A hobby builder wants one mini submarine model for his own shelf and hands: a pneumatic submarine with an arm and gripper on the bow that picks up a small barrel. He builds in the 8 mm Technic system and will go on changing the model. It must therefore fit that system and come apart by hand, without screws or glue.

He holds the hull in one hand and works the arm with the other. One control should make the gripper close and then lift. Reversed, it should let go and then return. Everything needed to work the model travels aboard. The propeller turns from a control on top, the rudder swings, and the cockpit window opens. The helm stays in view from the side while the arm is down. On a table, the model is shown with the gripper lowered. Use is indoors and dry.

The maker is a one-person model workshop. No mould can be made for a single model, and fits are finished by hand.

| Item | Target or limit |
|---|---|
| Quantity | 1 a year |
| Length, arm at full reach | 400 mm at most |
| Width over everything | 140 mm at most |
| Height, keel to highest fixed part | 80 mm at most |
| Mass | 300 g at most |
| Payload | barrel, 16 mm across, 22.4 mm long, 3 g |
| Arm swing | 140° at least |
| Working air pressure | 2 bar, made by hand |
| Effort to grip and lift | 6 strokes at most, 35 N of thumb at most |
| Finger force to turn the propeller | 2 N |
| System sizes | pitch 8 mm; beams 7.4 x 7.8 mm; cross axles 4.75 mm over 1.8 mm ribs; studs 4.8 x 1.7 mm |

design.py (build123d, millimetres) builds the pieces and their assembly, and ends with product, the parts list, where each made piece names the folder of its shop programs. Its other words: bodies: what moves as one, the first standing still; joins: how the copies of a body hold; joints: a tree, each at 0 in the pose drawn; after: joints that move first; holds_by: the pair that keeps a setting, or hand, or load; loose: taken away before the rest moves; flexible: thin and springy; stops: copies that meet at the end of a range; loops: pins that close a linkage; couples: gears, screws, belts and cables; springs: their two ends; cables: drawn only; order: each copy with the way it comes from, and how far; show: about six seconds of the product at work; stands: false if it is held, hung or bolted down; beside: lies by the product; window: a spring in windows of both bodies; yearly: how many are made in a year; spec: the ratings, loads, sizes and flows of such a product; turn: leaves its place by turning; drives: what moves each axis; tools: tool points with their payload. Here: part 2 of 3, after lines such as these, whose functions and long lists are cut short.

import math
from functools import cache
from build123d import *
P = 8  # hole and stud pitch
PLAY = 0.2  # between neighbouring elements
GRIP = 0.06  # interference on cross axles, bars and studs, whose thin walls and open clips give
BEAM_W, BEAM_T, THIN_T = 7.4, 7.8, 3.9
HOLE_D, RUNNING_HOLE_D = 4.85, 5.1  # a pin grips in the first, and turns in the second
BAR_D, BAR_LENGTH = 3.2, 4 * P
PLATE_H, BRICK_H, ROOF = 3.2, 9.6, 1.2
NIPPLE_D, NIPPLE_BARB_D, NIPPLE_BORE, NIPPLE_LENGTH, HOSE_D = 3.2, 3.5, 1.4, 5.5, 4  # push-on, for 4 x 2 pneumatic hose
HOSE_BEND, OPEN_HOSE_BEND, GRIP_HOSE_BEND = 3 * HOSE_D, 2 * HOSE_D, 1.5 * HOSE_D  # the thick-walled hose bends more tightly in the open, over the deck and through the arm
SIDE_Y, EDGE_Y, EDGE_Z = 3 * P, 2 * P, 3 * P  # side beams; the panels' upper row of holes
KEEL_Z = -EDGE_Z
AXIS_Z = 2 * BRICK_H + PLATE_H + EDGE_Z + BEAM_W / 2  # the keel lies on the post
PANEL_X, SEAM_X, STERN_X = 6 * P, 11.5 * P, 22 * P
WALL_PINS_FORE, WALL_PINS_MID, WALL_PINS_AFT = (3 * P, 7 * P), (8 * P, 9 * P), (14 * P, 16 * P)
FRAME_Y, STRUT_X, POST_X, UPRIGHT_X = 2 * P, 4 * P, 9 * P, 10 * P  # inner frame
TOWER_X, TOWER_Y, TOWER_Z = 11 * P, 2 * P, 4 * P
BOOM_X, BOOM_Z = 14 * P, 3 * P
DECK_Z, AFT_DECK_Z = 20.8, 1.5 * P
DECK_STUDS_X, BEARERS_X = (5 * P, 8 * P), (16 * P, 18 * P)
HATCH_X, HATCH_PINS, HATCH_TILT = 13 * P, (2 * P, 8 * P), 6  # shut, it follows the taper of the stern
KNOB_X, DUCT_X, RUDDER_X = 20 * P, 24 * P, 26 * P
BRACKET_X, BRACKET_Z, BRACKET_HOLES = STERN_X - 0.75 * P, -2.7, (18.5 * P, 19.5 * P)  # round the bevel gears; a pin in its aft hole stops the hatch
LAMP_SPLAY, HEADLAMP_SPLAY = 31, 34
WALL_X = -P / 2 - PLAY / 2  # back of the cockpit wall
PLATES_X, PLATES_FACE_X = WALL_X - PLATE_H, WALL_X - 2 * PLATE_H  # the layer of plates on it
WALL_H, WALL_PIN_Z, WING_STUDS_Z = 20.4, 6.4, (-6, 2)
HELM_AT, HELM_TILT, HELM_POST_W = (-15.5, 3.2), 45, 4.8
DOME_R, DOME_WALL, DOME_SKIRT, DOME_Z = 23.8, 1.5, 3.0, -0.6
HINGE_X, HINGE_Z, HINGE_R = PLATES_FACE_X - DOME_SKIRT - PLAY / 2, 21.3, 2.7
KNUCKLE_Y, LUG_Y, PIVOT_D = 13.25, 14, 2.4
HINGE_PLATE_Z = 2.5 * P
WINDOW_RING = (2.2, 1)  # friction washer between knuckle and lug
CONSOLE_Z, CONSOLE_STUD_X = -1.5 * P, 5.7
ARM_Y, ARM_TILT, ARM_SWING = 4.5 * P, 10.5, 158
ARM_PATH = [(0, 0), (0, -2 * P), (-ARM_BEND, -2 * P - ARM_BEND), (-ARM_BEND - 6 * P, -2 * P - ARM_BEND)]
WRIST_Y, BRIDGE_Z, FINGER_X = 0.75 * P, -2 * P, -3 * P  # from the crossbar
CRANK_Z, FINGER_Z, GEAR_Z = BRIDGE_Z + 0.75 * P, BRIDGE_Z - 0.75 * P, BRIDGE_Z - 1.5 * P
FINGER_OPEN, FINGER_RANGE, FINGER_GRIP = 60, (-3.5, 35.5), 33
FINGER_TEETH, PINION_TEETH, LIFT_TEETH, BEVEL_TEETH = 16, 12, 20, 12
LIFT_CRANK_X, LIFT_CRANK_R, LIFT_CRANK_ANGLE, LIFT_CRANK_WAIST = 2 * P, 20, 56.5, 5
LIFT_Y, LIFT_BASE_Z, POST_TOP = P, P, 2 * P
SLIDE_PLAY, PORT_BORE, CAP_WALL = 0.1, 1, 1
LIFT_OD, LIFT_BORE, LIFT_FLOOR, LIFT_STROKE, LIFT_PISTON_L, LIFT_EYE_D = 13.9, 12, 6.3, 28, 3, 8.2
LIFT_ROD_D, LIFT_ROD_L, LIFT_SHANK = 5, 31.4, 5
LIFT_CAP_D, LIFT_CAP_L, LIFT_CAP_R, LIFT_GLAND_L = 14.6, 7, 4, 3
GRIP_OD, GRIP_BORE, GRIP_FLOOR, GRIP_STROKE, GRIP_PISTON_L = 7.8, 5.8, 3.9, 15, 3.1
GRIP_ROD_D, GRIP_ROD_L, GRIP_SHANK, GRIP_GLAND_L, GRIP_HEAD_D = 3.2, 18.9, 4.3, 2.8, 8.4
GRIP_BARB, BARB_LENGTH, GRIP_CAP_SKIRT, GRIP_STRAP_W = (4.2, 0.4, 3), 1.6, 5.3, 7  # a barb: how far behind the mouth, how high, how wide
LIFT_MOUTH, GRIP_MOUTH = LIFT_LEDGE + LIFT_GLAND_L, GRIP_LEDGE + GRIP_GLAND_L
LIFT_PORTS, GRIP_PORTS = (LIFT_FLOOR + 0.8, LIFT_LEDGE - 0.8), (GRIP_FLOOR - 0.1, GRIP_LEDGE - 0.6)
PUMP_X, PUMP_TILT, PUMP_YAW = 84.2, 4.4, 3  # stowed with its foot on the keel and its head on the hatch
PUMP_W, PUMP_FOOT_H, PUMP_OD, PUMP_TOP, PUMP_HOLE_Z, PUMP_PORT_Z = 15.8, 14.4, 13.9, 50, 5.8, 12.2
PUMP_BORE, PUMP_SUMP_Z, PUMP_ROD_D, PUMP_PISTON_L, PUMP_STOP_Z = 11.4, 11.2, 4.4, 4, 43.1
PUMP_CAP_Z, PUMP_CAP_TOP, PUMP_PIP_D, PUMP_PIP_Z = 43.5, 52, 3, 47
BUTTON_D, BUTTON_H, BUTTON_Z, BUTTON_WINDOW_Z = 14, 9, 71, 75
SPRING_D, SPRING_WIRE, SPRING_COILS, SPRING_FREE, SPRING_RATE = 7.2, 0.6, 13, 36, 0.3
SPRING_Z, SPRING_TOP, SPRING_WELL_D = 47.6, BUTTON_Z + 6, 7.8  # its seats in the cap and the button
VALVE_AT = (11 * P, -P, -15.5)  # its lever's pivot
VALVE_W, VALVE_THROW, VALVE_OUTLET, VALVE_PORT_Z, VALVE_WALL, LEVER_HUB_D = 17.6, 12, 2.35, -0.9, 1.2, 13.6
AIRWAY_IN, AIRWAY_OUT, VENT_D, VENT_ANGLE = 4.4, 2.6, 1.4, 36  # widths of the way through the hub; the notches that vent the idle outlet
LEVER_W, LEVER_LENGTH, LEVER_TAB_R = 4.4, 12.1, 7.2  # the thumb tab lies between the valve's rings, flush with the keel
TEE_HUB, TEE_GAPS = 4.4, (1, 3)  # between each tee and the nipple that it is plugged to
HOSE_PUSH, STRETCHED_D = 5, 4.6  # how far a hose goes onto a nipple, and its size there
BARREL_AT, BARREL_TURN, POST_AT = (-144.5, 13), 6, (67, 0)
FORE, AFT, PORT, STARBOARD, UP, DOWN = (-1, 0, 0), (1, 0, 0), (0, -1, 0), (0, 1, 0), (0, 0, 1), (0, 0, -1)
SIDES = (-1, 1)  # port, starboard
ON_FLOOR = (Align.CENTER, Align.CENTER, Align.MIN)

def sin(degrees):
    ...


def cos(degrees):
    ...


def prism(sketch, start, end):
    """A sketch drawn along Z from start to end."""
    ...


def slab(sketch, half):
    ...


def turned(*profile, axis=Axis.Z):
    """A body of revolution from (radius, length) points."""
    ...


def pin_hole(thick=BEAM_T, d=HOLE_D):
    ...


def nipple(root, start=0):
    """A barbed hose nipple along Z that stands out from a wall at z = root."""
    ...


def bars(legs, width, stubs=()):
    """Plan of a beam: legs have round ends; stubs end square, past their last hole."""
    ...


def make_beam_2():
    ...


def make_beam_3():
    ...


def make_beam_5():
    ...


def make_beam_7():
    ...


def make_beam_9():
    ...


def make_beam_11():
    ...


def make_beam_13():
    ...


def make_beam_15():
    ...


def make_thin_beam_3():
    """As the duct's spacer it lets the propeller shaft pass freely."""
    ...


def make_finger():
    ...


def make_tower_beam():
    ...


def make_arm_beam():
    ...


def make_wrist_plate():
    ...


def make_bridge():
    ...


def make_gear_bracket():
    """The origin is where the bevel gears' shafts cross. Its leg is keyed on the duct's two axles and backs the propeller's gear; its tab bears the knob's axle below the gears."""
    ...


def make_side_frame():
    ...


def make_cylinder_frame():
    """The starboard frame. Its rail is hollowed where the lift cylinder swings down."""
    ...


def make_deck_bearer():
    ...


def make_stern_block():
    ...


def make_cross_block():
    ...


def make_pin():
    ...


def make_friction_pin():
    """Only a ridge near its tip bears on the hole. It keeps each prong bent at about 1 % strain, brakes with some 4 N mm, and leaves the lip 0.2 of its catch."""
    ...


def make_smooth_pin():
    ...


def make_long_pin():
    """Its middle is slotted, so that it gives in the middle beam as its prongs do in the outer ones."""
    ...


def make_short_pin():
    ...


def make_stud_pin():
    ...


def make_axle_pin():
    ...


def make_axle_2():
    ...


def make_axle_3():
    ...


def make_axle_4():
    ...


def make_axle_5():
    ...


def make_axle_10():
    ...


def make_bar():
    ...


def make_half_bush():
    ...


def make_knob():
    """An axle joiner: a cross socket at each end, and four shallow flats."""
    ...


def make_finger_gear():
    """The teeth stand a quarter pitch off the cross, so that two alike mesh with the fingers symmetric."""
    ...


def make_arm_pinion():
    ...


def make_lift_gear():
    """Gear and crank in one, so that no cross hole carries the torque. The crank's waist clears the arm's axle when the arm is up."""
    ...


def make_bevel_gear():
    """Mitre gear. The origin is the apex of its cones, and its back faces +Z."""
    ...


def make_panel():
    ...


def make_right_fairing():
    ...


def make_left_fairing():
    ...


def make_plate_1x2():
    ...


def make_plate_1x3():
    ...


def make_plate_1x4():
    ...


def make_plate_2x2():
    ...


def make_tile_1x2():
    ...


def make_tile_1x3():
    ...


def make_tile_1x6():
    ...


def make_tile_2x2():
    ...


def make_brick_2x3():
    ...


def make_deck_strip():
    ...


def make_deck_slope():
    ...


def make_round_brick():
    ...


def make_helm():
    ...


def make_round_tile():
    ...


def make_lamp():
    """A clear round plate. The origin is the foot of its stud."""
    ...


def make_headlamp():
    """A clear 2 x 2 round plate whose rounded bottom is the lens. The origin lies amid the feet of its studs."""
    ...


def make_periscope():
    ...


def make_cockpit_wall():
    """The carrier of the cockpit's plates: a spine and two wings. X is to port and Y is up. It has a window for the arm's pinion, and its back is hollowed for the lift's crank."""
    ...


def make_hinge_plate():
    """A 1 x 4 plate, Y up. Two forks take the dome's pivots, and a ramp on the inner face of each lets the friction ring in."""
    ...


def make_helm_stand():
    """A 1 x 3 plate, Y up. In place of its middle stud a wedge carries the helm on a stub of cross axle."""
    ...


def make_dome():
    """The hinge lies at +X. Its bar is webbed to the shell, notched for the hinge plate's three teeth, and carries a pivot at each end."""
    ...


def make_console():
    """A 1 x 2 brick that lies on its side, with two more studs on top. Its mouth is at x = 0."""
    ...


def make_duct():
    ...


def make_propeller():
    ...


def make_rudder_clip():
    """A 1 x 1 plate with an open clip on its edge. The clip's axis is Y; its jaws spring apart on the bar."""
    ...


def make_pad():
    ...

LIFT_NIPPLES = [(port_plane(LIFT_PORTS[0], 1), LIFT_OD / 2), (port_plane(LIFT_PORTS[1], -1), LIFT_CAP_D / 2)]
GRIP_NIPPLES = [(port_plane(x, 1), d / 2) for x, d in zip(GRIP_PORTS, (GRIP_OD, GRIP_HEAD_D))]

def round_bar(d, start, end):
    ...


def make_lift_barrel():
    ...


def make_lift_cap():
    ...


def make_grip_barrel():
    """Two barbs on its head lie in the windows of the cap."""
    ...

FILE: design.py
def make_grip_cap():
    """A lid along Z, with a strap over the barrel and one under it. The lower strap, at +X, is cut back where the starboard crank passes."""
    behind, _, width = GRIP_BARB
    with BuildSketch() as lid:
        RectangleRounded(GRIP_HEAD_D + 2 * CAP_WALL, GRIP_STRAP_W, 0.4)
        RectangleRounded(BEAM_T, GRIP_HEAD_D, 0.5)
    with BuildPart() as p:
        add(prism(lid.sketch, -GRIP_CAP_SKIRT, CAP_WALL))
        Box(GRIP_HEAD_D, 2 * P, GRIP_CAP_SKIRT, align=(Align.CENTER, Align.CENTER, Align.MAX), mode=Mode.SUBTRACT)
        Cylinder((GRIP_ROD_D + SLIDE_PLAY) / 2, P, mode=Mode.SUBTRACT)
        with Locations((0, 0, -behind)):
            Box(2 * P, width + SLIDE_PLAY, BARB_LENGTH + SLIDE_PLAY, align=ON_FLOOR, mode=Mode.SUBTRACT)
        with BuildSketch(Plane.YZ.offset(BEAM_T / 2)):
            Polygon((0, CAP_WALL), (P / 2, CAP_WALL - P / 4), (P / 2, CAP_WALL), align=None)
        extrude(amount=P / 2, mode=Mode.SUBTRACT)
    return p.part


def piston_rod(bore, piston_l, d, length):
    """The origin is the piston's back."""
    with BuildPart() as p:
        add([round_bar(bore - SLIDE_PLAY, 0, piston_l), round_bar(d, piston_l, piston_l + length)])
    return p.part


def make_lift_rod():
    return piston_rod(LIFT_BORE, LIFT_PISTON_L, LIFT_ROD_D, LIFT_ROD_L)


def make_grip_rod():
    return piston_rod(GRIP_BORE, GRIP_PISTON_L, GRIP_ROD_D, GRIP_ROD_L)


def rod_eye(shank, width):
    with BuildSketch() as plan:
        Circle(BEAM_W / 2)
        Rectangle(shank, width, align=(Align.MAX, Align.CENTER))
    with BuildPart() as p:
        add(slab(plan.sketch, BEAM_T / 2))
        add(pin_hole(d=RUNNING_HOLE_D), mode=Mode.SUBTRACT)
    return p.part


def make_lift_eye():
    return rod_eye(LIFT_SHANK, 6)


def make_grip_eye():
    return rod_eye(GRIP_SHANK, 5)


def o_ring(bore, cord):
    with BuildPart() as p:
        Torus((bore + cord) / 2, cord / 2)
    return p.part


# ================================================================ hand pump: z from the sole of its foot
def make_pump_barrel():
    pocket, tube = (PUMP_W - 3 * ROOF) / 2 - 0.1, BEAM_W / 2
    with BuildPart(mode=Mode.PRIVATE) as pockets:
        with BuildSketch():
            with GridLocations(pocket + ROOF, pocket + ROOF, 2, 2):
                Rectangle(pocket, pocket)
        extrude(amount=PUMP_SUMP_Z - ROOF)
        with BuildSketch(Plane.XZ):
            with Locations((0, PUMP_HOLE_Z)):
                Circle(tube)
                Rectangle(2 * tube, PUMP_SUMP_Z, align=(Align.CENTER, Align.MIN))
        extrude(amount=P, both=True, mode=Mode.SUBTRACT)
    with BuildPart() as p:
        Box(PUMP_W, PUMP_W, PUMP_FOOT_H, align=ON_FLOOR)
        Cylinder(PUMP_OD / 2, PUMP_TOP, align=ON_FLOOR)
        with Locations(Plane((0, 0, PUMP_PORT_Z), z_dir=AFT)):
            add(nipple(PUMP_W / 2))
            Cylinder(NIPPLE_BORE / 2, PUMP_W, align=ON_FLOOR, mode=Mode.SUBTRACT)
        with Locations(*[Plane((0, 0, PUMP_PIP_Z), z_dir=(0, s, 0)) for s in SIDES]):
            add(turned((0, 0), (PUMP_PIP_D / 2, 0), (PUMP_PIP_D / 2, PUMP_OD / 2 + 0.3), (PUMP_PIP_D / 2 - 0.4, PUMP_OD / 2 + 0.6), (0, PUMP_OD / 2 + 0.6)))
        with Locations((0, 0, PUMP_SUMP_Z)):
            Cylinder(PUMP_BORE / 2, PUMP_TOP, align=ON_FLOOR, mode=Mode.SUBTRACT)
        add(pockets.part, mode=Mode.SUBTRACT)
        with Locations((0, 0, PUMP_HOLE_Z)):
            Cylinder(HOLE_D / 2, 2 * P, rotation=(90, 0, 0), mode=Mode.SUBTRACT)
    return p.part


def make_pump_cap():
    """Its plug seats the spring, guides the rod and stops the piston."""
    outer, inner, plug, well, hole = PUMP_W / 2, PUMP_OD / 2, (PUMP_BORE - PLAY) / 2, SPRING_WELL_D / 2, (PUMP_ROD_D + SLIDE_PLAY) / 2
    with BuildPart() as p:
        add(turned((inner, PUMP_CAP_Z), (outer, PUMP_CAP_Z), (outer, PUMP_CAP_TOP - 0.4), (outer - 0.4, PUMP_CAP_TOP), (well, PUMP_CAP_TOP), (well, SPRING_Z), (hole, SPRING_Z),
                   (hole, PUMP_STOP_Z), (plug, PUMP_STOP_Z), (plug, PUMP_TOP), (inner, PUMP_TOP)))
        with Locations(*[Plane((0, s * PUMP_BORE / 2, PUMP_PIP_Z), z_dir=(0, s, 0)) for s in SIDES]):
            Cylinder(PUMP_PIP_D / 2 + 0.05, P, align=ON_FLOOR, mode=Mode.SUBTRACT)
    return p.part


def make_pump_plunger():
    r, piston, foot = PUMP_ROD_D / 2, (PUMP_BORE - SLIDE_PLAY) / 2, PUMP_STOP_Z - PUMP_PISTON_L
    return turned((0, foot), (piston, foot), (piston, PUMP_STOP_Z), (r, PUMP_STOP_Z), (r, SPRING_TOP), (0, SPRING_TOP))


def make_pump_button():
    r, hub, top = BUTTON_D / 2, SPRING_WELL_D / 2, BUTTON_Z + BUTTON_H
    with BuildPart() as p:
        add(turned((0, SPRING_TOP), (hub, SPRING_TOP), (hub, top - 1.5), (r - 1.5, top - 1.5), (r - 1.5, BUTTON_Z), (r, BUTTON_Z), (r, top - 0.5), (r - 0.5, top), (0, top)))
        with Locations(*[Plane((0, s * (hub + 0.6), BUTTON_WINDOW_Z), z_dir=(0, s, 0)) for s in SIDES]):
            Cylinder(HOLE_D / 2, P, align=ON_FLOOR, mode=Mode.SUBTRACT)
    return p.part


def make_pump_spring():
    height = SPRING_TOP - SPRING_Z - SPRING_WIRE
    with BuildPart() as p:
        with BuildLine():
            coil = Helix(height / SPRING_COILS, height, (SPRING_D - SPRING_WIRE) / 2, center=(0, 0, SPRING_WIRE / 2))
        with BuildSketch(Plane(coil @ 0, z_dir=coil % 0)):
            Circle(SPRING_WIRE / 2)
        sweep(path=coil, is_frenet=True)
    return p.part


# ================================================================ lever valve: it turns about Z; the inlet is at +X, and the lever points down to the belly
VALVE_PORTS = [(0, AFT), (VALVE_OUTLET, FORE), (-VALVE_OUTLET, FORE)]


def lever_plan(turn=0):
    return bars([((0, 0), (LEVER_LENGTH - LEVER_W / 2, 0))], LEVER_W).rotate(Axis.Z, turn - 90)


def vents(turn, r):
    return [(-r * cos(VENT_ANGLE - turn), s * r * sin(VENT_ANGLE - turn)) for s in SIDES]


def make_valve_body():
    """The ends of the lever's slot are its stops."""
    rings = [(s * P, KEEL_Z - VALVE_AT[2]) for s in SIDES]
    with BuildSketch() as plan:
        RectangleRounded(VALVE_W, VALVE_W, 3)
        with Locations(*rings):
            Circle(BEAM_W / 2)
    with BuildSketch() as slot:
        add([lever_plan(s * VALVE_THROW) for s in SIDES])
        add(lever_plan())
    with BuildSketch() as mouth:
        add(slot.sketch)
        Circle(LEVER_TAB_R - PLAY, mode=Mode.SUBTRACT)
    with BuildPart() as p:
        add(slab(plan.sketch, BEAM_T / 2))
        for y, way in VALVE_PORTS:
            with Locations(Plane((0, y, VALVE_PORT_Z), z_dir=way)):
                add(nipple(VALVE_W / 2))
        for y, way in VALVE_PORTS:
            with Locations(Plane((0, y, VALVE_PORT_Z), z_dir=way)):
                Cylinder(NIPPLE_BORE / 2, VALVE_W, align=ON_FLOOR, mode=Mode.SUBTRACT)
        Cylinder((LEVER_HUB_D + SLIDE_PLAY) / 2, BEAM_T - 2 * VALVE_WALL, mode=Mode.SUBTRACT)
        with Locations(*vents(VALVE_THROW, (LEVER_HUB_D - VENT_D) / 2)):
            Cylinder(VENT_D / 2, P, align=ON_FLOOR, mode=Mode.SUBTRACT)
        add([slab(slot.sketch, BEAM_T / 2 - VALVE_WALL), slab(mouth.sketch, P / 2)], mode=Mode.SUBTRACT)
        with Locations(*rings):
            add(pin_hole(), mode=Mode.SUBTRACT)
    return p.part


def make_valve_lever():
    """Thrown either way, its hub joins the inlet to one outlet and vents the other. In the middle it shuts both."""
    inside, r = BEAM_T / 2 - VALVE_WALL - SLIDE_PLAY / 2, LEVER_HUB_D / 2
    with BuildSketch() as tab:
        add(lever_plan())
        Circle(LEVER_TAB_R, mode=Mode.SUBTRACT)
    with BuildPart() as p:
        Cylinder(r, 2 * inside)
        add([slab(lever_plan(), inside), slab(tab.sketch, BEAM_W / 2)])
        with BuildSketch(Plane.XY.offset(VALVE_PORT_Z)):
            Polygon((r, -AIRWAY_IN / 2), (r, AIRWAY_IN / 2), (-r, AIRWAY_OUT / 2), (-r, -AIRWAY_OUT / 2), align=None)
        extrude(amount=NIPPLE_BORE / 2, both=True, mode=Mode.SUBTRACT)
        with Locations(*vents(0, r - VENT_D / 4)):
            Cylinder(VENT_D / 2, P, mode=Mode.SUBTRACT)
    return p.part


def make_tee():
    legs = [Plane((0, 0, 0), z_dir=way) for way in (FORE, AFT, STARBOARD)]
    with BuildPart() as p:
        Box(TEE_HUB, TEE_HUB, TEE_HUB)
        with Locations(*legs):
            add(nipple(TEE_HUB / 2))
        Cylinder(NIPPLE_BORE / 2, 3 * P, rotation=(0, 90, 0), mode=Mode.SUBTRACT)
        with Locations(legs[2]):
            Cylinder(NIPPLE_BORE / 2 - 0.1, P, align=ON_FLOOR, mode=Mode.SUBTRACT)
    return p.part


def hose_stub(gap):
    """A short cut of the hose that carries a tee. It is drawn as it sits, stretched over two nipples."""
    with BuildPart() as p:
        with BuildSketch():
            Circle(STRETCHED_D / 2)
            Circle((NIPPLE_D - GRIP) / 2, mode=Mode.SUBTRACT)
        extrude(amount=2 * HOSE_PUSH + gap)
    return p.part


# ================================================================ places
def frame(x, y, z, axis=UP, way=None):
    """A place whose Z is axis and whose X is way."""
    return Location(Plane((x, y, z), x_dir=way or (UP if axis in (FORE, AFT) else AFT), z_dir=axis))


HULL = Location((0, 0, AXIS_Z))


def at(x, y, z, axis=UP, way=None):
    return HULL * frame(x, y, z, axis, way)


def point(place, x=0, y=0, z=0):
    return [round(v, 3) for v in (place * Location((x, y, z))).position]


def direction(place, way):
    return [round(b - a, 4) for a, b in zip(place.position, (place * Location(way)).position)]


ARM = HULL * Rotation(0, ARM_TILT, 0)
WRIST = ARM * Location((ARM_PATH[-1][0], 0, ARM_PATH[-1][1]))
ARM_UP, ARM_DOWN = direction(ARM, UP), direction(ARM, DOWN)
FINGER_WAY = {s: (-cos(FINGER_OPEN), s * sin(FINGER_OPEN), 0) for s in SIDES}
CRANK_WAY = {s: (sin(FINGER_OPEN), s * cos(FINGER_OPEN), 0) for s in SIDES}


def on_finger(s, z, way, reach=0):
    """A place on a finger's axle, or reach out from it."""
    return WRIST * frame(FINGER_X, s * P, z, UP, way[s]) * Location((reach, 0, 0))


ALONG_X = Rotation(0, 90, 0)  # lays a piece that is built along Z into a cylinder
GRIP_BASE = Location(Plane(point(on_finger(-1, CRANK_Z + 0.75 * P, CRANK_WAY, 2 * P)), x_dir=STARBOARD, z_dir=ARM_UP))
GRIP_LENGTH = 2 * P + 4 * P * cos(FINGER_OPEN)
GRIP_PISTON_X = GRIP_LENGTH - GRIP_SHANK - GRIP_ROD_L - GRIP_PISTON_L
LIFT_CRANK_WAY = (cos(LIFT_CRANK_ANGLE), 0, sin(LIFT_CRANK_ANGLE))
LIFT_PIN_X, LIFT_PIN_Z = LIFT_CRANK_X + LIFT_CRANK_R * LIFT_CRANK_WAY[0], LIFT_CRANK_R * LIFT_CRANK_WAY[2]
LIFT_BASE = at(POST_X, LIFT_Y, LIFT_BASE_Z, STARBOARD, (LIFT_PIN_X - POST_X, 0, LIFT_PIN_Z - LIFT_BASE_Z))
LIFT_LENGTH = math.hypot(LIFT_PIN_X - POST_X, LIFT_PIN_Z - LIFT_BASE_Z)
LIFT_PISTON_X = LIFT_LENGTH - LIFT_SHANK - LIFT_ROD_L - LIFT_PISTON_L
HATCH = at(HATCH_X, 0, KEEL_Z, PORT, (cos(HATCH_TILT), 0, sin(HATCH_TILT)))
PUMP_HEEL = at(PUMP_X + PUMP_W * sin(PUMP_TILT + PUMP_YAW / 2), P, KEEL_Z + BEAM_W / 2) * Rotation(0, 0, PUMP_YAW)
PUMP = PUMP_HEEL * Rotation(0, -PUMP_TILT, 0) * frame(0, 0, PUMP_W / 2, AFT, UP)
VALVE = at(*VALVE_AT, PORT)
TEE_REACH = 2 * NIPPLE_LENGTH + TEE_HUB / 2  # from the root of the nipple that a tee is plugged to
STUB_START = TEE_HUB / 2 + NIPPLE_LENGTH - HOSE_PUSH
TEES = [VALVE * Location((-VALVE_W / 2 - TEE_REACH - TEE_GAPS[0], VALVE_OUTLET, VALVE_PORT_Z)), LIFT_BASE * frame(LIFT_PORTS[1], -LIFT_CAP_D / 2 - TEE_REACH - TEE_GAPS[1], 0, DOWN, FORE)]
SHAFT_WAY = (0, sin(180 / BEVEL_TEETH), cos(180 / BEVEL_TEETH))  # half a tooth on from the knob
LAMP_BEAMS = [at(0, s * EDGE_Y, EDGE_Z, FORE, (0, s * sin(LAMP_SPLAY), -cos(LAMP_SPLAY))) for s in SIDES]
HEADLAMP_BEAMS = [at(0, s * EDGE_Y, KEEL_Z, FORE, (0, s * cos(HEADLAMP_SPLAY), sin(HEADLAMP_SPLAY))) for s in SIDES]
LAMP_SEAT = Location((0, 0, BEAM_T / 2), (180, 0, 0))
HELM = at(HELM_AT[0], 0, HELM_AT[1], (-cos(HELM_TILT), 0, sin(HELM_TILT)), PORT)
BARREL = Location(Plane((*BARREL_AT, P - PLAY / 2), x_dir=UP, z_dir=(sin(BARREL_TURN), -cos(BARREL_TURN), 0))) * Rotation(0, 0, 20)
POST = Location((*POST_AT, 0))

UPPER_PANEL, LOWER_PANEL = {-1: "Panel-1", 1: "Panel-2"}, {-1: "Panel-3", 1: "Panel-4"}
UPPER_FAIRING, LOWER_FAIRING = {-1: "Left fairing-1", 1: "Right fairing-1"}, {-1: "Right fairing-2", 1: "Left fairing-2"}
FORE_BEAM, AFT_BEAM = {-1: "Beam 7-1", 1: "Beam 7-2"}, {-1: "Beam 15-1", 1: "Beam 15-2"}
NUMBER, SIDE = {-1: 1, 1: 2}, {-1: "port", 1: "starboard"}
OUTBOARD, FRAME = {-1: PORT, 1: STARBOARD}, {-1: "Side frame-1", 1: "Cylinder frame-1"}

# Every pin: its place, the step at which it goes in, and the pieces that hold it. A long pin's pieces are named from its short end.
PINS = [
    (at(2 * P, 1.5 * P, KEEL_Z, PORT), "starboard studs", "Beam 9-1", LOWER_PANEL[1]),
    (at(UPRIGHT_X, -1.5 * P, KEEL_Z, PORT), "port studs", "Valve body-1", LOWER_PANEL[-1]),
    (at(UPRIGHT_X + P, P / 2, KEEL_Z, PORT), "keel starboard", "Beam 11-1", "Beam 2-1"),
    (at(STRUT_X, -1.5 * P, 0, PORT), "port studs", "Beam 5-1", "Side frame-1"),
    (at(UPRIGHT_X, 1.5 * P, 0, PORT), "starboard studs", "Beam 7-3", "Cylinder frame-1"),
    (at(UPRIGHT_X, -1.5 * P, EDGE_Z, PORT), "tower foot", "Cross block-3", UPPER_PANEL[-1]),
    *[(at(STERN_X, s * 2 * P, -P / 2), "stern", "Beam 7-5", "Stern block-1") for s in SIDES],
    *[(at(x, 0, 1.5 * P), "bearers", "Beam 9-5", f"Beam 5-{3 + k}") for k, x in enumerate(BEARERS_X)],
    *[(at(TOWER_X, s * TOWER_Y, TOWER_Z + P / 2), "tower", "Tower beam-1", "Beam 5-5") for s in SIDES],
    *[(at(TOWER_X + 3 * P, s * TOWER_Y, TOWER_Z + P / 2), "tower", "Tower beam-2", "Beam 5-6") for s in SIDES],
    *[(at(TOWER_X + (1.5 - s / 2) * P, s * TOWER_Y, TOWER_Z + P / 2), "tower", f"Tower beam-{NUMBER[s]}", f"Beam 2-{1 + NUMBER[s]}") for s in SIDES],
    *[(at(P / 2, s * EDGE_Y, EDGE_Z, AFT, PORT), "bow", UPPER_PANEL[s], f"Beam 3-{2 + NUMBER[s]}") for s in SIDES],
]
LONG_PINS = [
    (at(2 * P, -P / 2, KEEL_Z, STARBOARD), "keel port", "Beam 11-1", "Beam 3-1", LOWER_PANEL[-1]),
    *[(at(x, -P / 2, KEEL_Z, PORT), "keel port", name, "Beam 11-1", "Beam 9-1") for x, name in ((STRUT_X - P, "Beam 3-1"), (STRUT_X, "Beam 5-1"), (STRUT_X + P, "Beam 5-2"), (POST_X, "Beam 5-2"))],
    (at(UPRIGHT_X + 2 * P, -P / 2, KEEL_Z, PORT), "keel port", "Valve body-1", "Beam 11-1", "Beam 2-1"),
    (at(UPRIGHT_X, P / 2, KEEL_Z, PORT), "keel starboard", "Beam 11-1", "Beam 7-3", LOWER_PANEL[1]),
    *[(at(POST_X, -1.5 * P, z, PORT), "post", "Side frame-1", "Deck bearer-1", "Beam 3-2") for z in (0, POST_TOP)],
    (at(UPRIGHT_X, P / 2, EDGE_Z, PORT), "upright", "Cross block-4", "Beam 7-3", UPPER_PANEL[1]),
    *[(at(x, s * SIDE_Y, P / 2), f"wall {SIDE[s]}", upper[s], middle[s], lower[s]) for s in SIDES
      for xs, upper, middle, lower in ((WALL_PINS_FORE, UPPER_PANEL, FORE_BEAM, LOWER_PANEL), (WALL_PINS_MID, UPPER_PANEL, AFT_BEAM, LOWER_PANEL), (WALL_PINS_AFT, UPPER_FAIRING, AFT_BEAM, LOWER_FAIRING)) for x in xs],
    *[(at(STERN_X, s * SIDE_Y, P / 2), f"wall {SIDE[s]}", "Beam 7-4", AFT_BEAM[s], "Beam 7-5") for s in SIDES],
    (at(BOOM_X, 0, BOOM_Z - P / 2, DOWN), "boom", "Beam 9-5", "Beam 13-1", "Tower beam-2"),
    (at(STERN_X, 0, 1.5 * P, DOWN), "boom seat", "Beam 7-4", "Beam 9-5", "Beam 13-1"),
    *[(HATCH * frame(x, 0, -P / 2, DOWN), "hatch", "Beam 9-4", "Beam 9-3", "Beam 9-2") for x in HATCH_PINS],
]
FRICTION_PINS = [*[(at(HATCH_X, s * 1.5 * P, KEEL_Z, PORT), f"hatch {SIDE[s]}", LOWER_FAIRING[s]) for s in SIDES], (at(RUDDER_X, 0, BOOM_Z - P / 2), "rudder")]
SMOOTH_PINS = [(at(BRACKET_HOLES[-1], -P, BRACKET_Z - P / 2), "hatch stop", "Gear bracket-1")]
PIVOT_PINS = [(at(POST_X, P / 2, LIFT_BASE_Z, PORT), "lift pivots", "Beam 3-2", None, "Cylinder frame-1")]
STUD_PINS = [
    *[(at(x, -P, DECK_Z, DOWN), "decks", "Deck bearer-1", "Deck plate 1x4-1") for x in DECK_STUDS_X],
    *[(at(x, s * y, AFT_DECK_Z, DOWN), "decks", f"Beam 5-{3 + k}", f"{name}-{NUMBER[s]}") for k, (x, name) in enumerate(zip(BEARERS_X, ("Brick 2x3", "Deck slope"))) for s in SIDES for y in (P, 2 * P)],
    *[(at(WALL_X, s * FRAME_Y, up * WALL_PIN_Z, AFT), "bow", FRAME[s], "Cockpit wall-1") for s in SIDES for up in SIDES],
]
SHORT_PINS = [(at(P / 2, s * EDGE_Y, KEEL_Z, AFT, PORT), "bow", LOWER_PANEL[s], f"Beam 2-{3 + NUMBER[s]}") for s in SIDES]
AXLE_PINS = [(at(P / 2, s * SIDE_Y, -P, AFT), f"bearing {SIDE[s]}", LOWER_PANEL[s], f"Cross block-{NUMBER[s]}") for s in SIDES]
BLUE_PINS = [
    *[(on_finger(s, CRANK_Z + P / 4, CRANK_WAY, 2 * P), "grip pivots", None, f"Finger crank-{NUMBER[s]}") for s in SIDES],
    (at(LIFT_PIN_X, P / 2, LIFT_PIN_Z, STARBOARD, LIFT_CRANK_WAY), "lift pivots", None, "Lift gear-1"),
    *[(at(TOWER_X, y, TOWER_Z - P / 2), "decks", "Tower beam-1", f"Cross block-{3 + k}") for k, y in enumerate((-P, 0))],
]
FASTENERS = {"Pin": (PINS, "snap snap"), "Long pin": (LONG_PINS, "snap press snap"), "Stud pin": (STUD_PINS, "snap press"), "Short pin": (SHORT_PINS, "snap press"),
             "Axle pin": (AXLE_PINS, "snap press"), "Blue axle pin": (BLUE_PINS, "snap press"), "Blue long pin": (PIVOT_PINS, "snap press snap"), "Smooth pin": (SMOOTH_PINS, "snap"),
             "Friction pin": (FRICTION_PINS, "snap")}


def pins(step):
    return [f"{kind}-{k}" for kind, (rows, _) in FASTENERS.items() for k, row in enumerate(rows, 1) if row[1] == step]


if __name__ == "__main__":
    panel, right_fairing, left_fairing = make_panel(), make_right_fairing(), make_left_fairing()
    beam_2, beam_3, beam_5, beam_7, beam_9, beam_15 = make_beam_2(), make_beam_3(), make_beam_5(), make_beam_7(), make_beam_9(), make_beam_15()
    cross_block, tower_beam, thin_beam_3 = make_cross_block(), make_tower_beam(), make_thin_beam_3()
    pin, long_pin, stud_pin, short_pin, axle_pin = make_pin(), make_long_pin(), make_stud_pin(), make_short_pin(), make_axle_pin()
    axle_2, axle_3, axle_5, axle_10, half_bush = make_axle_2(), make_axle_3(), make_axle_5(), make_axle_10(), make_half_bush()
    tile_2x2, brick_2x3, deck_slope = make_tile_2x2(), make_brick_2x3(), make_deck_slope()
    lamp, headlamp, bevel_gear, rudder_clip, tee = make_lamp(), make_headlamp(), make_bevel_gear(), make_rudder_clip(), make_tee()
    arm_beam, wrist_plate, finger, finger_gear, pad = make_arm_beam(), make_wrist_plate(), make_finger(), make_finger_gear(), make_pad()
    friction_pin, brick, round_tile = make_friction_pin(), make_round_brick(), make_round_tile()

    assembly = Compound(children=[
        # keel and inner frame
        at(2 * P, 0, KEEL_Z, PORT) * make_beam_11(),  # Beam 11-1
        at(P, -P, KEEL_Z, PORT) * beam_3,  # Beam 3-1
        at(STRUT_X, -P, KEEL_Z, PORT, UP) * beam_5,  # Beam 5-1
        at(STRUT_X + P, -P, KEEL_Z, PORT) * beam_5,  # Beam 5-2
        at(P, P, KEEL_Z, PORT) * beam_9,  # Beam 9-1
        at(UPRIGHT_X + P, P, KEEL_Z, PORT) * beam_2,  # Beam 2-1
        at(0, -FRAME_Y, 0, PORT) * make_side_frame(),  # Side frame-1
        at(0, FRAME_Y, 0, PORT) * make_cylinder_frame(),  # Cylinder frame-1
        at(POST_X, -P, 0, PORT) * make_deck_bearer(),  # Deck bearer-1
        at(POST_X, 0, 0, PORT, UP) * beam_3,  # Beam 3-2
        # side walls
        *[at(P, s * SIDE_Y, 0) * beam_7 for s in SIDES],  # Beam 7
        *[at(8 * P, s * SIDE_Y, 0) * beam_15 for s in SIDES],  # Beam 15

        at(UPRIGHT_X, P, KEEL_Z, PORT, UP) * beam_7,  # Beam 7-3
        *[at(PANEL_X, 0, 0, UP, way) * panel for way in (FORE, AFT)],  # Panel
        *[at(PANEL_X, 0, 0, DOWN, way) * panel for way in (AFT, FORE)],  # Panel
        *[at(SEAM_X, 0, 0, axis) * right_fairing for axis in (UP, DOWN)],  # Right fairing
        *[at(SEAM_X, 0, 0, axis) * left_fairing for axis in (UP, DOWN)],  # Left fairing
        *[at(0, s * SIDE_Y, 0, PORT, DOWN) * cross_block for s in SIDES],  # Cross block
        *[HATCH * Location((0, 0, z)) * beam_9 for z in (P, 0, -P)],  # Beam 9
        # stern
        *[at(STERN_X, -SIDE_Y, z, UP, STARBOARD) * beam_7 for z in (P, -P)],  # Beam 7
        at(STERN_X, 0, 0, AFT, STARBOARD) * make_stern_block(),  # Stern block-1
        at(STERN_X + 0.75 * P, -P, 0, AFT, STARBOARD) * thin_beam_3,  # Duct spacer-1
        *[at(STERN_X - P, s * P, 0, AFT) * axle_3 for s in SIDES],  # Axle 3
        at(KNOB_X, 0, 0) * make_gear_bracket(),  # Gear bracket-1
        *[at(STERN_X + 1.25 * P, s * P, 0, AFT) * half_bush for s in SIDES],  # Half bush
        at(DUCT_X, 0, 0, AFT, STARBOARD) * make_duct(),  # Duct-1
        at(KNOB_X + P / 2, 0, 0, AFT, SHAFT_WAY) * axle_5,  # Axle 5-1
        at(KNOB_X, 0, 0, AFT, SHAFT_WAY) * bevel_gear,  # Bevel gear-1
        at(DUCT_X + P, 0, 0, AFT, SHAFT_WAY) * make_propeller(),  # Propeller-1
        at(KNOB_X, 0, -P / 2 - 0.4) * axle_5,  # Axle 5-3
        at(KNOB_X, 0, 0) * bevel_gear,  # Bevel gear-2
        at(KNOB_X, 0, 1.25 * P) * half_bush,  # Half bush-3
        at(KNOB_X, 0, BOOM_Z + 1.5 * P) * make_knob(),  # Knob-1
        at(BOOM_X, 0, BOOM_Z - P) * beam_9,  # Beam 9-5
        at(BOOM_X, 0, BOOM_Z) * make_beam_13(),  # Beam 13-1
        *[at(x, -2 * P, P, UP, STARBOARD) * beam_5 for x in BEARERS_X],  # Beam 5
        at(RUDDER_X, 0, -BAR_LENGTH / 2 + 0.5) * make_bar(),  # Bar-1
        *[at(RUDDER_X, 0, z, STARBOARD) * rudder_clip for z in (-P, 0, P)],  # Rudder clip
        at(RUDDER_X + P, PLATE_H / 2, 0, STARBOARD, UP) * make_tile_1x3(),  # Rudder tile-1
        # decks and tower
        at(sum(DECK_STUDS_X) / 2, -P, DECK_Z) * make_plate_1x4(),  # Deck plate 1x4-1
        at(POST_X, -P / 2, DECK_Z, UP, STARBOARD) * make_plate_1x2(),  # Plate 1x2-1
        at(sum(DECK_STUDS_X) / 2, -P, DECK_Z + PLATE_H) * make_tile_1x6(),  # Tile 1x6-1
        at(POST_X - P, 0, DECK_Z + PLATE_H) * make_deck_strip(),  # Deck strip-1
        at(POST_X, 0, DECK_Z + 2 * PLATE_H) * make_periscope(),  # Periscope-1
        *[at(BEARERS_X[0], s * 1.5 * P, AFT_DECK_Z) * brick_2x3 for s in SIDES],  # Brick 2x3
        *[at(BEARERS_X[0] - P / 2, s * 1.5 * P, AFT_DECK_Z + BRICK_H) * tile_2x2 for s in SIDES],  # Tile 2x2
        *[at(BEARERS_X[1] + 1.5 * P, s * 1.5 * P, AFT_DECK_Z) * deck_slope for s in SIDES],  # Deck slope
        *[at(UPRIGHT_X, y, EDGE_Z, PORT) * cross_block for y in (-P, 0)],  # Cross block
        at(TOWER_X, -TOWER_Y, TOWER_Z) * tower_beam,  # Tower beam-1
        at(TOWER_X + 3 * P, TOWER_Y, TOWER_Z, UP, FORE) * tower_beam,  # Tower beam-2
        *[at(x, -TOWER_Y, TOWER_Z + P, UP, STARBOARD) * beam_5 for x in (TOWER_X, TOWER_X + 3 * P)],  # Beam 5
        *[at(TOWER_X + P, s * TOWER_Y, TOWER_Z + P) * beam_2 for s in SIDES],  # Beam 2
        # bow
        *[place * beam_3 for place in LAMP_BEAMS],  # Beam 3
        *[place * Location((2 * P, 0, 0)) * LAMP_SEAT * lamp for place in LAMP_BEAMS],  # Lamp
        *[place * beam_2 for place in HEADLAMP_BEAMS],  # Beam 2
        *[place * Location((P / 2, -s * P / 2, 0)) * LAMP_SEAT * headlamp for s, place in zip(SIDES, HEADLAMP_BEAMS)],  # Headlamp
        at(WALL_X, 0, 0, FORE, PORT) * make_cockpit_wall(),  # Cockpit wall-1
        at(PLATES_X, 0, HINGE_PLATE_Z, FORE, PORT) * make_hinge_plate(),  # Hinge plate-1
        at(PLATES_X, 0, P / 2, FORE, PORT) * make_helm_stand(),  # Helm stand-1
        HELM * make_helm(),  # Helm-1
        at(PLATES_X, 0, -P / 2, FORE, PORT) * make_plate_1x3(),  # Plate 1x3-1
        at(PLATES_X, 0, CONSOLE_Z - P / 2, FORE) * make_plate_2x2(),  # Plate 2x2-1
        at(PLATES_FACE_X, 0, CONSOLE_Z) * make_console(),  # Console-1
        at(PLATES_FACE_X - CONSOLE_STUD_X, 0, CONSOLE_Z + BEAM_T / 2, UP, STARBOARD) * make_tile_1x2(),  # Control panel-1
        at(HINGE_X, 0, DOME_Z, FORE) * make_dome(),  # Dome-1
        *[at(HINGE_X, s * (KNUCKLE_Y + LUG_Y) / 2, HINGE_Z, PORT) * o_ring(*WINDOW_RING) for s in SIDES],  # Window ring
        # lift
        at(LIFT_CRANK_X, 2.5 * P, 0, PORT, LIFT_CRANK_WAY) * axle_5,  # Axle 5-2
        at(LIFT_CRANK_X, 0, 0, PORT, LIFT_CRANK_WAY) * make_lift_gear(),  # Lift gear-1
        at(LIFT_CRANK_X, 1.25 * P, 0, PORT, LIFT_CRANK_WAY) * half_bush,  # Half bush-4
        LIFT_BASE * make_lift_barrel(),  # Lift barrel-1
        LIFT_BASE * make_lift_cap(),  # Lift cap-1
        LIFT_BASE * Location((LIFT_PISTON_X, 0, 0)) * make_lift_rod(),  # Lift rod-1
        LIFT_BASE * Location((LIFT_LENGTH, 0, 0)) * make_lift_eye(),  # Lift eye-1
        # arm
        ARM * frame(0, 5 * P, 0, PORT) * axle_10,  # Axle 10-1
        ARM * frame(0, -P, 0, PORT) * make_arm_pinion(),  # Arm pinion-1
        ARM * frame(0, 1.25 * P, 0, PORT) * half_bush,  # Half bush-5
        *[ARM * frame(0, s * ARM_Y, 0, PORT) * arm_beam for s in SIDES],  # Arm beam
        WRIST * frame(0, 5 * P, 0, PORT) * axle_10,  # Axle 10-2
        *[WRIST * frame(0, s * WRIST_Y, 0, PORT) * wrist_plate for s in SIDES],  # Wrist plate
        WRIST * frame(FINGER_X + P, P, BRIDGE_Z, PORT) * axle_2,  # Axle 2-1
        WRIST * frame(FINGER_X, 0, BRIDGE_Z) * make_bridge(),  # Bridge-1
        # gripper
        on_finger(-1, GEAR_Z - P / 2, FINGER_WAY) * make_axle_4(),  # Axle 4-1
        on_finger(1, GEAR_Z - P / 2, FINGER_WAY) * axle_3,  # Axle 3-3
        *[on_finger(s, GEAR_Z, FINGER_WAY) * finger_gear for s in SIDES],  # Finger gear
        *[on_finger(s, FINGER_Z, FINGER_WAY) * finger for s in SIDES],  # Finger
        *[on_finger(s, CRANK_Z, CRANK_WAY) * thin_beam_3 for s in SIDES],  # Finger crank
        *[on_finger(s, GEAR_Z - 0.7 * P, FINGER_WAY, 3 * P) * axle_2 for s in SIDES],  # Axle 2
        *[on_finger(s, GEAR_Z, FINGER_WAY, 3 * P) * Rotation(0, 0, s * 90) * pad for s in SIDES],  # Pad
        GRIP_BASE * make_grip_barrel(),  # Grip barrel-1
        GRIP_BASE * Location((GRIP_MOUTH, 0, 0)) * ALONG_X * make_grip_cap(),  # Grip cap-1
        GRIP_BASE * Location((GRIP_PISTON_X, 0, 0)) * make_grip_rod(),  # Grip rod-1
        GRIP_BASE * Location((GRIP_LENGTH, 0, 0)) * make_grip_eye(),  # Grip eye-1
        # air supply
        VALVE * make_valve_body(),  # Valve body-1
        VALVE * make_valve_lever(),  # Valve lever-1
        *[place * tee for place in TEES],  # Tee
        TEES[0] * frame(STUB_START, 0, 0, AFT) * hose_stub(TEE_GAPS[0]),  # Valve hose-1
        TEES[1] * frame(0, STUB_START, 0, STARBOARD) * hose_stub(TEE_GAPS[1]),  # Lift hose-1
        PUMP * make_pump_barrel(),  # Pump barrel-1
        PUMP * make_pump_cap(),  # Pump cap-1
        PUMP * make_pump_plunger(),  # Pump plunger-1
        PUMP * make_pump_button(),  # Pump button-1
        PUMP * Location((0, 0, SPRING_Z)) * make_pump_spring(),  # Pump spring-1
        # pins
        *[row[0] * pin for row in PINS],  # Pin
        *[row[0] * friction_pin for row in FRICTION_PINS],  # Friction pin
        SMOOTH_PINS[0][0] * make_smooth_pin(),  # Smooth pin-1
        *[row[0] * long_pin for row in LONG_PINS],  # Long pin
        *[row[0] * long_pin for row in PIVOT_PINS],  # Blue long pin
        *[row[0] * stud_pin for row in STUD_PINS],  # Stud pin
        *[row[0] * short_pin for row in SHORT_PINS],  # Short pin
        *[row[0] * axle_pin for row in AXLE_PINS],  # Axle pin
        *[row[0] * axle_pin for row in BLUE_PINS],  # Blue axle pin
        # the barrel that it collects, and the post that it is shown on
        *[BARREL * Location((0, 0, k * BRICK_H)) * brick for k in range(2)],  # Barrel brick
        BARREL * Location((0, 0, 2 * BRICK_H)) * round_tile,  # Barrel lid-1
        *[POST * Location((0, 0, k * BRICK_H)) * brick for k in range(2)],  # Post brick
        POST * Location((0, 0, 2 * BRICK_H)) * round_tile,  # Post top-1
    ])


# ================================================================ the product
YELLOW, BLUE, BLACK, GREY, VALVE_GREY, DARK_GREY = "#f7d21c plastic", "#1f6fd6 plastic", "#1b1c1f plastic", "#b9c2c9 plastic", "#8a9094 plastic", "#4c4f54 plastic"
BEAM_NUMBERS = {2: 43857, 3: 32523, 5: 32316, 7: 32524, 9: 40490, 11: 32525, 13: 41239, 15: 32278}
AXLE_NUMBERS = {2: 3704, 3: 4519, 4: 3705, 5: 32073, 10: 3737}
ACETAL, RESIN, NYLON, STEEL = "acetal (POM)", "resin", "PA12", "stainless steel 303"


def made(material, finish, *names, folder=None):
    return {name: {"folder": folder or name.lower().replace(" ", "_"), "material": material, "finish": finish} for name in names}


def stock(material, finish, elements):
    """Elements of the building system that are sold singly, by their kind and number."""
    return {name: {"bought": element, "material": material, "finish": finish} for name, element in elements.items()}


def unit(name, parts):
    return {part: {"bought": name, "material": material, "finish": finish} for part, (material, finish) in parts.items()}


def copies(name, *numbers):
    return [f"{name}-{k}" for k in numbers]


def put(names, way=None, travel=3 * P):
    names = [names] if isinstance(names, str) else names
    return {"put": names, "from": list(way), "travel": travel} if way else {"put": names}


def each(names, way):
    return [put(name, way) for name in names]


def hinge(name, on, place, axis=UP, **more):
    return {"name": name, "type": "hinge", "on": on, "moves": name, "at": point(place), "axis": direction(place, axis), **more}


def slide(name, on, place, axis, travel):
    return {"name": name, "type": "slide", "on": on, "moves": name, "at": point(place), "axis": direction(place, axis), "range": list(travel)}


def spout(body, place, way, root):
    """A nipple on a body: its Z runs out from its root."""
    return body, place * Location(Plane(Vector(way) * root, z_dir=way))


def ahead(nipple, reach, r=HOSE_BEND):
    """A hose's corner on a nipple's axis, reach past its tip."""
    body, place = nipple
    return body, Vector(point(place, z=NIPPLE_LENGTH + reach)), r


def corners(body, place, *spots, r=HOSE_BEND):
    return [(body, Vector(point(place, *spot)), r) for spot in spots]


def hose(finish, start, end, *route):
    """From the root of one nipple to the root of the other, in straight legs. Each corner of the route is rounded with its own radius."""
    stops = [ahead(start, -HOSE_PUSH), ahead(start, 0, 0), *route, ahead(end, 0, 0), ahead(end, -HOSE_PUSH)]
    legs = [(b[1] - a[1]).normalized() for a, b in zip(stops, stops[1:])]
    through = [(*stops[0][:2], legs[0])]
    for (body, corner, r), come, go in zip(stops[1:], legs, legs[1:]):
        half = come.get_angle(go) / 2
        reach = r * sin(half) / cos(half)
        arc = [(corner - come * reach, come), (corner + (go - come).normalized() * (r / cos(half) - r), (come + go).normalized()), (corner + go * reach, go)] if r else [(corner, go)]
        for spot, way in arc:
            if (spot - through[-1][1]).length > 0.9 or not r:
                through.append((body, spot, way))
    through.append((*stops[-1][:2], legs[-1]))
    return {"d": HOSE_D, "finish": finish, "through": [[body, [round(v, 2) for v in spot], [round(v, 3) for v in way]] for body, spot, way in through]}


def arm_hose(s):
    """Out of the bow under the arm's bearing, round the arm's root, in through the slot, over the long leg, and in through its last round hole."""
    bow, *loop, slot, leg = {-1: [(1.5, -29, -13.7), (14, -44.5, 0), (-9.5, -60.5, -20), (-8, -21, -28), (-34.5, -39, -26.5)],
                             1: [(1, 32.5, -13.7), (24, 36.5, -2.5), (16, 72.5, -7.5), (-15.5, 24.5, -29), (-34, 38, -26)]}[s]
    return [*corners("hull", HULL, (1.5, s * 7, -14.2), bow), *corners("arm", ARM, *loop),
            *corners("arm", ARM, slot, r=OPEN_HOSE_BEND), *corners("arm", ARM, leg), *corners("arm", ARM, (-59, s * 52, -34), r=OPEN_HOSE_BEND)]


def wall_steps(s, *more):
    n, side = NUMBER[s], SIDE[s]
    return {"group": f"{side} wall", "steps": [
        put(LOWER_PANEL[s]), put(pins(f"bearing {side}"), FORE), put(f"Cross block-{n}", FORE), put([FORE_BEAM[s], AFT_BEAM[s]], UP), put(pins(f"wall {side}"), UP),
        put(LOWER_FAIRING[s], DOWN), *each([UPPER_PANEL[s], UPPER_FAIRING[s]], UP), put(pins(f"hatch {side}"), OUTBOARD[-s]), *more]}


def pumping(grip, lifts, turns, rudders):
    """The first push of the pump moves the fingers, and the others the arm; the spring returns it."""
    moves = [{"grip rod": grip}, *[{"lift rod": round(LIFT_TRAVEL * k / (STROKES - 1), 1)} for k in lifts]]
    return [step for move, turn, rudder in zip(moves, turns, rudders) for step in (
        {"move": {"pump": PUMP_STROKE, **move, "knob": 180 * turn, "rudder": rudder}, "seconds": 0.4}, {"move": {"pump": 0}, "seconds": 0.15})]


HOSE, PUMP_HOSE = "#1d1f24 rubber", "#b9c2c9 rubber"
PUMP_OUTLET = spout("pump case", PUMP * Location((0, 0, PUMP_PORT_Z)), AFT, PUMP_W / 2)
VALVE_IN, VALVE_LOWER = [spout("hull", VALVE * Location((0, y, VALVE_PORT_Z)), way, VALVE_W / 2) for y, way in VALVE_PORTS[::2]]
RAISE_TEE, LOWER_TEE = [{way: spout(body, place, way, TEE_HUB / 2) for way in (AFT, FORE, STARBOARD)} for body, place in zip(("hull", "lift cylinder"), TEES)]
LIFT_RAISE = spout("lift cylinder", LIFT_BASE * Location(LIFT_NIPPLES[0][0]), UP, LIFT_NIPPLES[0][1])
GRIP_CLOSE, GRIP_OPEN = [spout("grip cylinder", GRIP_BASE * Location(plane), UP, root) for plane, root in GRIP_NIPPLES]
LIFT_UNIT, GRIP_UNIT = [[f"{name} {part}-1" for part in ("barrel", "cap", "rod", "eye")] for name in ("Lift", "Grip")]
PUMP_UNIT, VALVE_UNIT = [f"Pump {part}-1" for part in ("barrel", "cap", "spring", "plunger", "button")], ["Valve body-1", "Valve lever-1"]
PRESSED = {
    "Axle 10-1": ["Arm beam-1", "Arm beam-2", "Arm pinion-1", "Half bush-5"],
    "Axle 10-2": ["Arm beam-1", "Arm beam-2", "Wrist plate-1", "Wrist plate-2"],
    "Axle 2-1": ["Wrist plate-1", "Wrist plate-2", "Bridge-1"],
    "Axle 4-1": ["Finger gear-1", "Finger-1", "Finger crank-1"],
    "Axle 3-3": ["Finger gear-2", "Finger-2", "Finger crank-2"],
    "Axle 2-2": ["Finger-1", "Pad-1"],
    "Axle 2-3": ["Finger-2", "Pad-2"],
    "Axle 5-2": ["Lift gear-1", "Half bush-4"],
    "Axle 5-1": ["Bevel gear-1", "Propeller-1"],
    "Axle 5-3": ["Bevel gear-2", "Half bush-3", "Knob-1"],
    **{f"Axle 3-{k}": ["Stern block-1", "Duct spacer-1", f"Half bush-{k}", "Duct-1", "Gear bracket-1"] for k in (1, 2)},
    "Bar-1": [*pins("rudder"), *copies("Rudder clip", 1, 2, 3)],
    "Rudder tile-1": copies("Rudder clip", 1, 2, 3),
    "Tile 1x6-1": ["Deck plate 1x4-1", "Plate 1x2-1"],
    "Deck strip-1": ["Plate 1x2-1", "Periscope-1"],
    **{f"Brick 2x3-{k}": [f"Tile 2x2-{k}"] for k in (1, 2)},
    **{f"Beam 3-{2 + k}": [f"Lamp-{k}"] for k in (1, 2)},
    **{f"Beam 2-{3 + k}": [f"Headlamp-{k}"] for k in (1, 2)},
    "Cockpit wall-1": ["Hinge plate-1", "Helm stand-1", "Plate 1x3-1", "Plate 2x2-1"],
    "Helm stand-1": ["Helm-1"],
    "Console-1": ["Plate 2x2-1", "Control panel-1"],
    "Valve hose-1": ["Valve body-1", "Tee-1"],
    "Lift hose-1": ["Lift cap-1", "Tee-2"],
    "Barrel brick-2": ["Barrel brick-1", "Barrel lid-1"],
    "Post brick-2": ["Post brick-1", "Post top-1"],
}
BODIES = {
    "hull": [],
    "arm": ["Axle 10-1", "Axle 10-2", "Axle 2-1", "Arm pinion-1", "Half bush-5", "Bridge-1", *copies("Arm beam", 1, 2), *copies("Wrist plate", 1, 2)],
    "lift crank": ["Axle 5-2", "Lift gear-1", "Half bush-4", "Blue axle pin-3"],
    "lift cylinder": ["Lift barrel-1", "Lift cap-1", "Lift hose-1", "Tee-2"],
    "lift rod": ["Lift rod-1", "Lift eye-1"],
    "port finger": ["Axle 4-1", "Finger gear-1", "Finger-1", "Finger crank-1", "Axle 2-2", "Pad-1", "Blue axle pin-1"],
    "starboard finger": ["Axle 3-3", "Finger gear-2", "Finger-2", "Finger crank-2", "Axle 2-3", "Pad-2", "Blue axle pin-2"],
    "grip cylinder": ["Grip barrel-1", "Grip cap-1"],
    "grip rod": ["Grip rod-1", "Grip eye-1"],
    "window": ["Dome-1", *copies("Window ring", 1, 2)],
    "hatch": [*copies("Beam 9", 2, 3, 4), *pins("hatch")],
    "knob": ["Knob-1", "Axle 5-3", "Bevel gear-2", "Half bush-3"],
    "propeller": ["Propeller-1", "Axle 5-1", "Bevel gear-1"],
    "rudder": [*pins("rudder"), "Bar-1", "Rudder tile-1", *copies("Rudder clip", 1, 2, 3)],
    "valve": ["Valve lever-1"],
    "pump": ["Pump plunger-1", "Pump button-1"],
    "pump case": ["Pump barrel-1", "Pump cap-1", "Pump spring-1"],
    "post": ["Post brick-1", "Post brick-2", "Post top-1"],
}
LIFT_RANGE = [round(LIFT_FLOOR - LIFT_PISTON_X + travel, 2) for travel in (0, LIFT_STROKE)]
GRIP_RANGE = [round(GRIP_FLOOR - GRIP_PISTON_X + travel, 2) for travel in (0, GRIP_STROKE)]
GRIP_TRAVEL, LIFT_TRAVEL = round(4 * P * (cos(FINGER_OPEN - FINGER_GRIP) - cos(FINGER_OPEN)), 1), LIFT_STROKE - 2 * PLAY
PUMP_STROKE, STROKES = BUTTON_Z - PUMP_CAP_TOP, 4  # each delivers some 1.3 of the 5 cm3 of free air that fingers, arm and hoses take one way
HATCH_OPEN, PUMP_TIP, PUMP_WAY_OUT, PUMP_OUT = 24, 20, 15, 120  # on the post the hatch opens this far, and the pump slides out under the stern onto the table
BAR, TOP_BAR = 2, 3  # working pressure, and the most that the pump reaches
LIFT_DRAG, GRIP_DRAG = 3.5, 0.6  # newtons that the greased rings rub with as they run; after standing they take up to three times that to start


def thrust(bar, bore, rod=0, drag=0):
    return round(bar / 10 * math.pi / 4 * (bore ** 2 - rod ** 2) - drag, 1)


product = {
    "name": "Pneumatic with gripper arm",
    "yearly": 1,
    "pieces": {
        **made(RESIN, YELLOW, "Panel", "Left fairing", "Right fairing", "Tower beam", "Side frame", "Cylinder frame", "Deck bearer", "Stern block", "Cross block", "Deck strip", "Duct"),
        **made(RESIN, YELLOW, "Duct spacer", folder="thin_beam_3"),
        **made(RESIN, BLACK, "Arm beam", "Wrist plate", "Finger", "Knob", "Propeller", "Gear bracket", "Cockpit wall", "Helm stand"),
        **made(RESIN, BLACK, "Finger crank", folder="thin_beam_3"),
        **made(RESIN, GREY, "Bridge"),
        **made(NYLON, GREY, "Finger gear", "Lift gear", "Arm pinion"),
        **stock("ABS", YELLOW, {f"Beam {n}": f"Technic beam 1 x {n}, no. {number}" for n, number in BEAM_NUMBERS.items()}),
        **stock("ABS", YELLOW, {"Plate 1x2": "plate 1 x 2, no. 3023", "Deck plate 1x4": "plate 1 x 4, no. 3710", "Tile 1x6": "tile 1 x 6, no. 6636", "Tile 2x2": "tile 2 x 2, no. 3068",
                                "Rudder tile": "tile 1 x 3, no. 63864", "Brick 2x3": "brick 2 x 3, no. 3002", "Deck slope": "curved slope 4 x 2, no. 93606", "Periscope": "tap 1 x 1, no. 4599",
                                "Bar": "bar 4L, no. 30374", "Rudder clip": "plate 1 x 1 with clip, no. 61252"}),
        **stock("ABS", BLACK, {"Plate 1x3": "plate 1 x 3, no. 3623", "Plate 2x2": "plate 2 x 2, no. 3022", "Helm": "round plate 2 x 2, no. 4032", "Console": "brick 1 x 2 with side studs, no. 11211",
                               "Hinge plate": "hinge plate 1 x 4 for a canopy, no. 4315", "Barrel brick": "round brick 2 x 2, black, no. 3941", "Barrel lid": "round tile 2 x 2, black, no. 4150"}),
        **stock("ABS", "white plastic", {"Post brick": "round brick 2 x 2, white, no. 3941", "Post top": "round tile 2 x 2, white, no. 4150"}),
        **stock("ABS", "#b5d62c plastic", {"Control panel": "tile 1 x 2, no. 3069"}),
        **stock("PC", "#35bde0 clear", {"Dome": "half-sphere canopy 6 x 6 x 3 with hinge, no. 30083"}),
        **stock("PC", "clear", {"Lamp": "round plate 1 x 1, no. 4073", "Headlamp": "round plate 2 x 2 with rounded bottom, no. 2654"}),
        **stock(ACETAL, BLACK, {f"Axle {n}": f"Technic axle {n}L, no. {number}" for n, number in AXLE_NUMBERS.items()}),
        **stock(ACETAL, BLACK, {"Pin": "Technic pin, no. 4459", "Long pin": "Technic pin 3L, black, no. 6558", "Axle pin": "Technic axle pin, black, no. 43093", "Short pin": "Technic pin 3/4, no. 32002"}),
        **stock(ACETAL, BLUE, {"Blue axle pin": "Technic axle pin, blue, no. 43093", "Blue long pin": "Technic pin 3L, blue, no. 6558"}),
        **stock(ACETAL, GREY, {"Smooth pin": "Technic pin without friction, no. 3673", "Stud pin": "Technic pin 1/2, no. 4274", "Half bush": "Technic bush 1/2, no. 32123",
                               "Bevel gear": "Technic bevel gear, 12 teeth, no. 6589", "Tee": "pneumatic T-piece, no. 4697"}),
        "Friction pin": {"bought": "Technic pin with friction ridges, no. 2780", "material": ACETAL, "finish": BLACK, "flexible": True},  # only its prongs spring
        **stock("TPE", "black rubber", {"Pad": "Technic rubber axle connector, no. 45590"}),
        **unit(f"Technic air cylinder, large, double-acting, bore {LIFT_BORE}, stroke {LIFT_STROKE}",
               {"Lift barrel": ("ABS", YELLOW), "Lift cap": ("ABS", BLACK), "Lift rod": (STEEL, "stainless steel"), "Lift eye": ("ABS", BLACK)}),
        **unit(f"Technic air cylinder, small, double-acting, bore {GRIP_BORE}, stroke {GRIP_STROKE}",
               {"Grip barrel": ("ABS", YELLOW), "Grip cap": ("ABS", BLACK), "Grip rod": (STEEL, "stainless steel"), "Grip eye": ("ABS", BLACK)}),
        **unit(f"Technic hand air pump with check valve and return spring, {SPRING_RATE} N/mm, {SPRING_FREE} mm free",
               {"Pump barrel": ("ABS", YELLOW), "Pump cap": ("ABS", BLACK), "Pump plunger": ("ABS", BLACK), "Pump button": ("ABS", BLACK), "Pump spring": ("stainless steel 304", "stainless steel")}),
        **unit("pneumatic lever valve with two pin holes, three ports and three held positions", {"Valve body": ("ABS", VALVE_GREY), "Valve lever": (ACETAL, DARK_GREY)}),
        "Window ring": {"bought": "ORING {}x{} NBR 70 Shore A".format(*WINDOW_RING), "material": "rubber NBR"},
        **{name: {"bought": f"silicone pneumatic hose {HOSE_D} x 2, cut to {2 * HOSE_PUSH + gap}", "material": "silicone", "finish": HOSE} for name, gap in zip(("Valve hose", "Lift hose"), TEE_GAPS)},
    },
    "bodies": BODIES,
    "joins": [
        *[[f"{kind}-{k}", piece, how] for kind, (rows, hows) in FASTENERS.items() for k, row in enumerate(rows, 1) for piece, how in zip(row[2:], hows.split()) if piece],
        *[[a, b, "press"] for a, others in PRESSED.items() for b in others],
        ["Blue axle pin-1", "Grip barrel-1", "snap"],
        ["Dome-1", "Hinge plate-1", "snap"],
    ],
    "joints": [
        hinge("arm", "hull", at(0, 0, 0, STARBOARD), range=[0, ARM_SWING]),
        hinge("lift crank", "hull", at(LIFT_CRANK_X, 0, 0, STARBOARD)),
        hinge("lift cylinder", "hull", LIFT_BASE),
        slide("lift rod", "lift cylinder", LIFT_BASE * Location((LIFT_MOUTH, 0, 0)), AFT, LIFT_RANGE),
        hinge("port finger", "arm", on_finger(-1, BRIDGE_Z, FINGER_WAY), DOWN, range=list(FINGER_RANGE)),
        hinge("starboard finger", "arm", on_finger(1, BRIDGE_Z, FINGER_WAY)),
        hinge("grip cylinder", "port finger", GRIP_BASE),
        slide("grip rod", "grip cylinder", GRIP_BASE * Location((GRIP_MOUTH, 0, 0)), AFT, GRIP_RANGE),
        hinge("window", "hull", at(HINGE_X, 0, HINGE_Z, STARBOARD), range=[0, 115], holds_by=["Window ring-1", "Hinge plate-1"]),
        hinge("hatch", "hull", at(HATCH_X, 0, KEEL_Z, STARBOARD), range=[0, 100 + HATCH_TILT], holds_by=[*pins("hatch port"), "Beam 9-2"], lifted=True),  # a friction pin on each side holds it open, or shut under the pump
        hinge("knob", "hull", at(KNOB_X, 0, BOOM_Z)),
        hinge("propeller", "hull", at(STERN_X, 0, 0, AFT)),
        hinge("rudder", "hull", at(RUDDER_X, 0, BOOM_Z), range=[-108, 91], holds_by=[*pins("rudder"), "Beam 13-1"]),
        hinge("valve", "hull", VALVE, range=[-VALVE_THROW, VALVE_THROW], holds_by=VALVE_UNIT),
        # Nothing fastens the pump: it lies in the hold, tips as the hatch drops under its head, and is drawn out aft on its hose to be worked
        {"name": "pump case", "type": "turn-slide", "on": "hull", "moves": "pump case", "at": point(HATCH), "axis": direction(Rotation(0, PUMP_WAY_OUT, 0), AFT), "about": list(STARBOARD),
         "range": {"turn": [0, PUMP_TIP], "slide": [0, PUMP_OUT]}, "after": {"hatch": HATCH_OPEN, "pump case.turn": PUMP_TIP}, "loose": True, "holds_by": "hand"},
        slide("pump", "pump case", PUMP * Location((0, 0, PUMP_STOP_Z)), DOWN, (0, PUMP_STROKE)),
        {**slide("post", "hull", POST, DOWN, (0, 3 * P)), "loose": True},  # the keel only rests on the post, and it is the hull that is lifted off
    ],
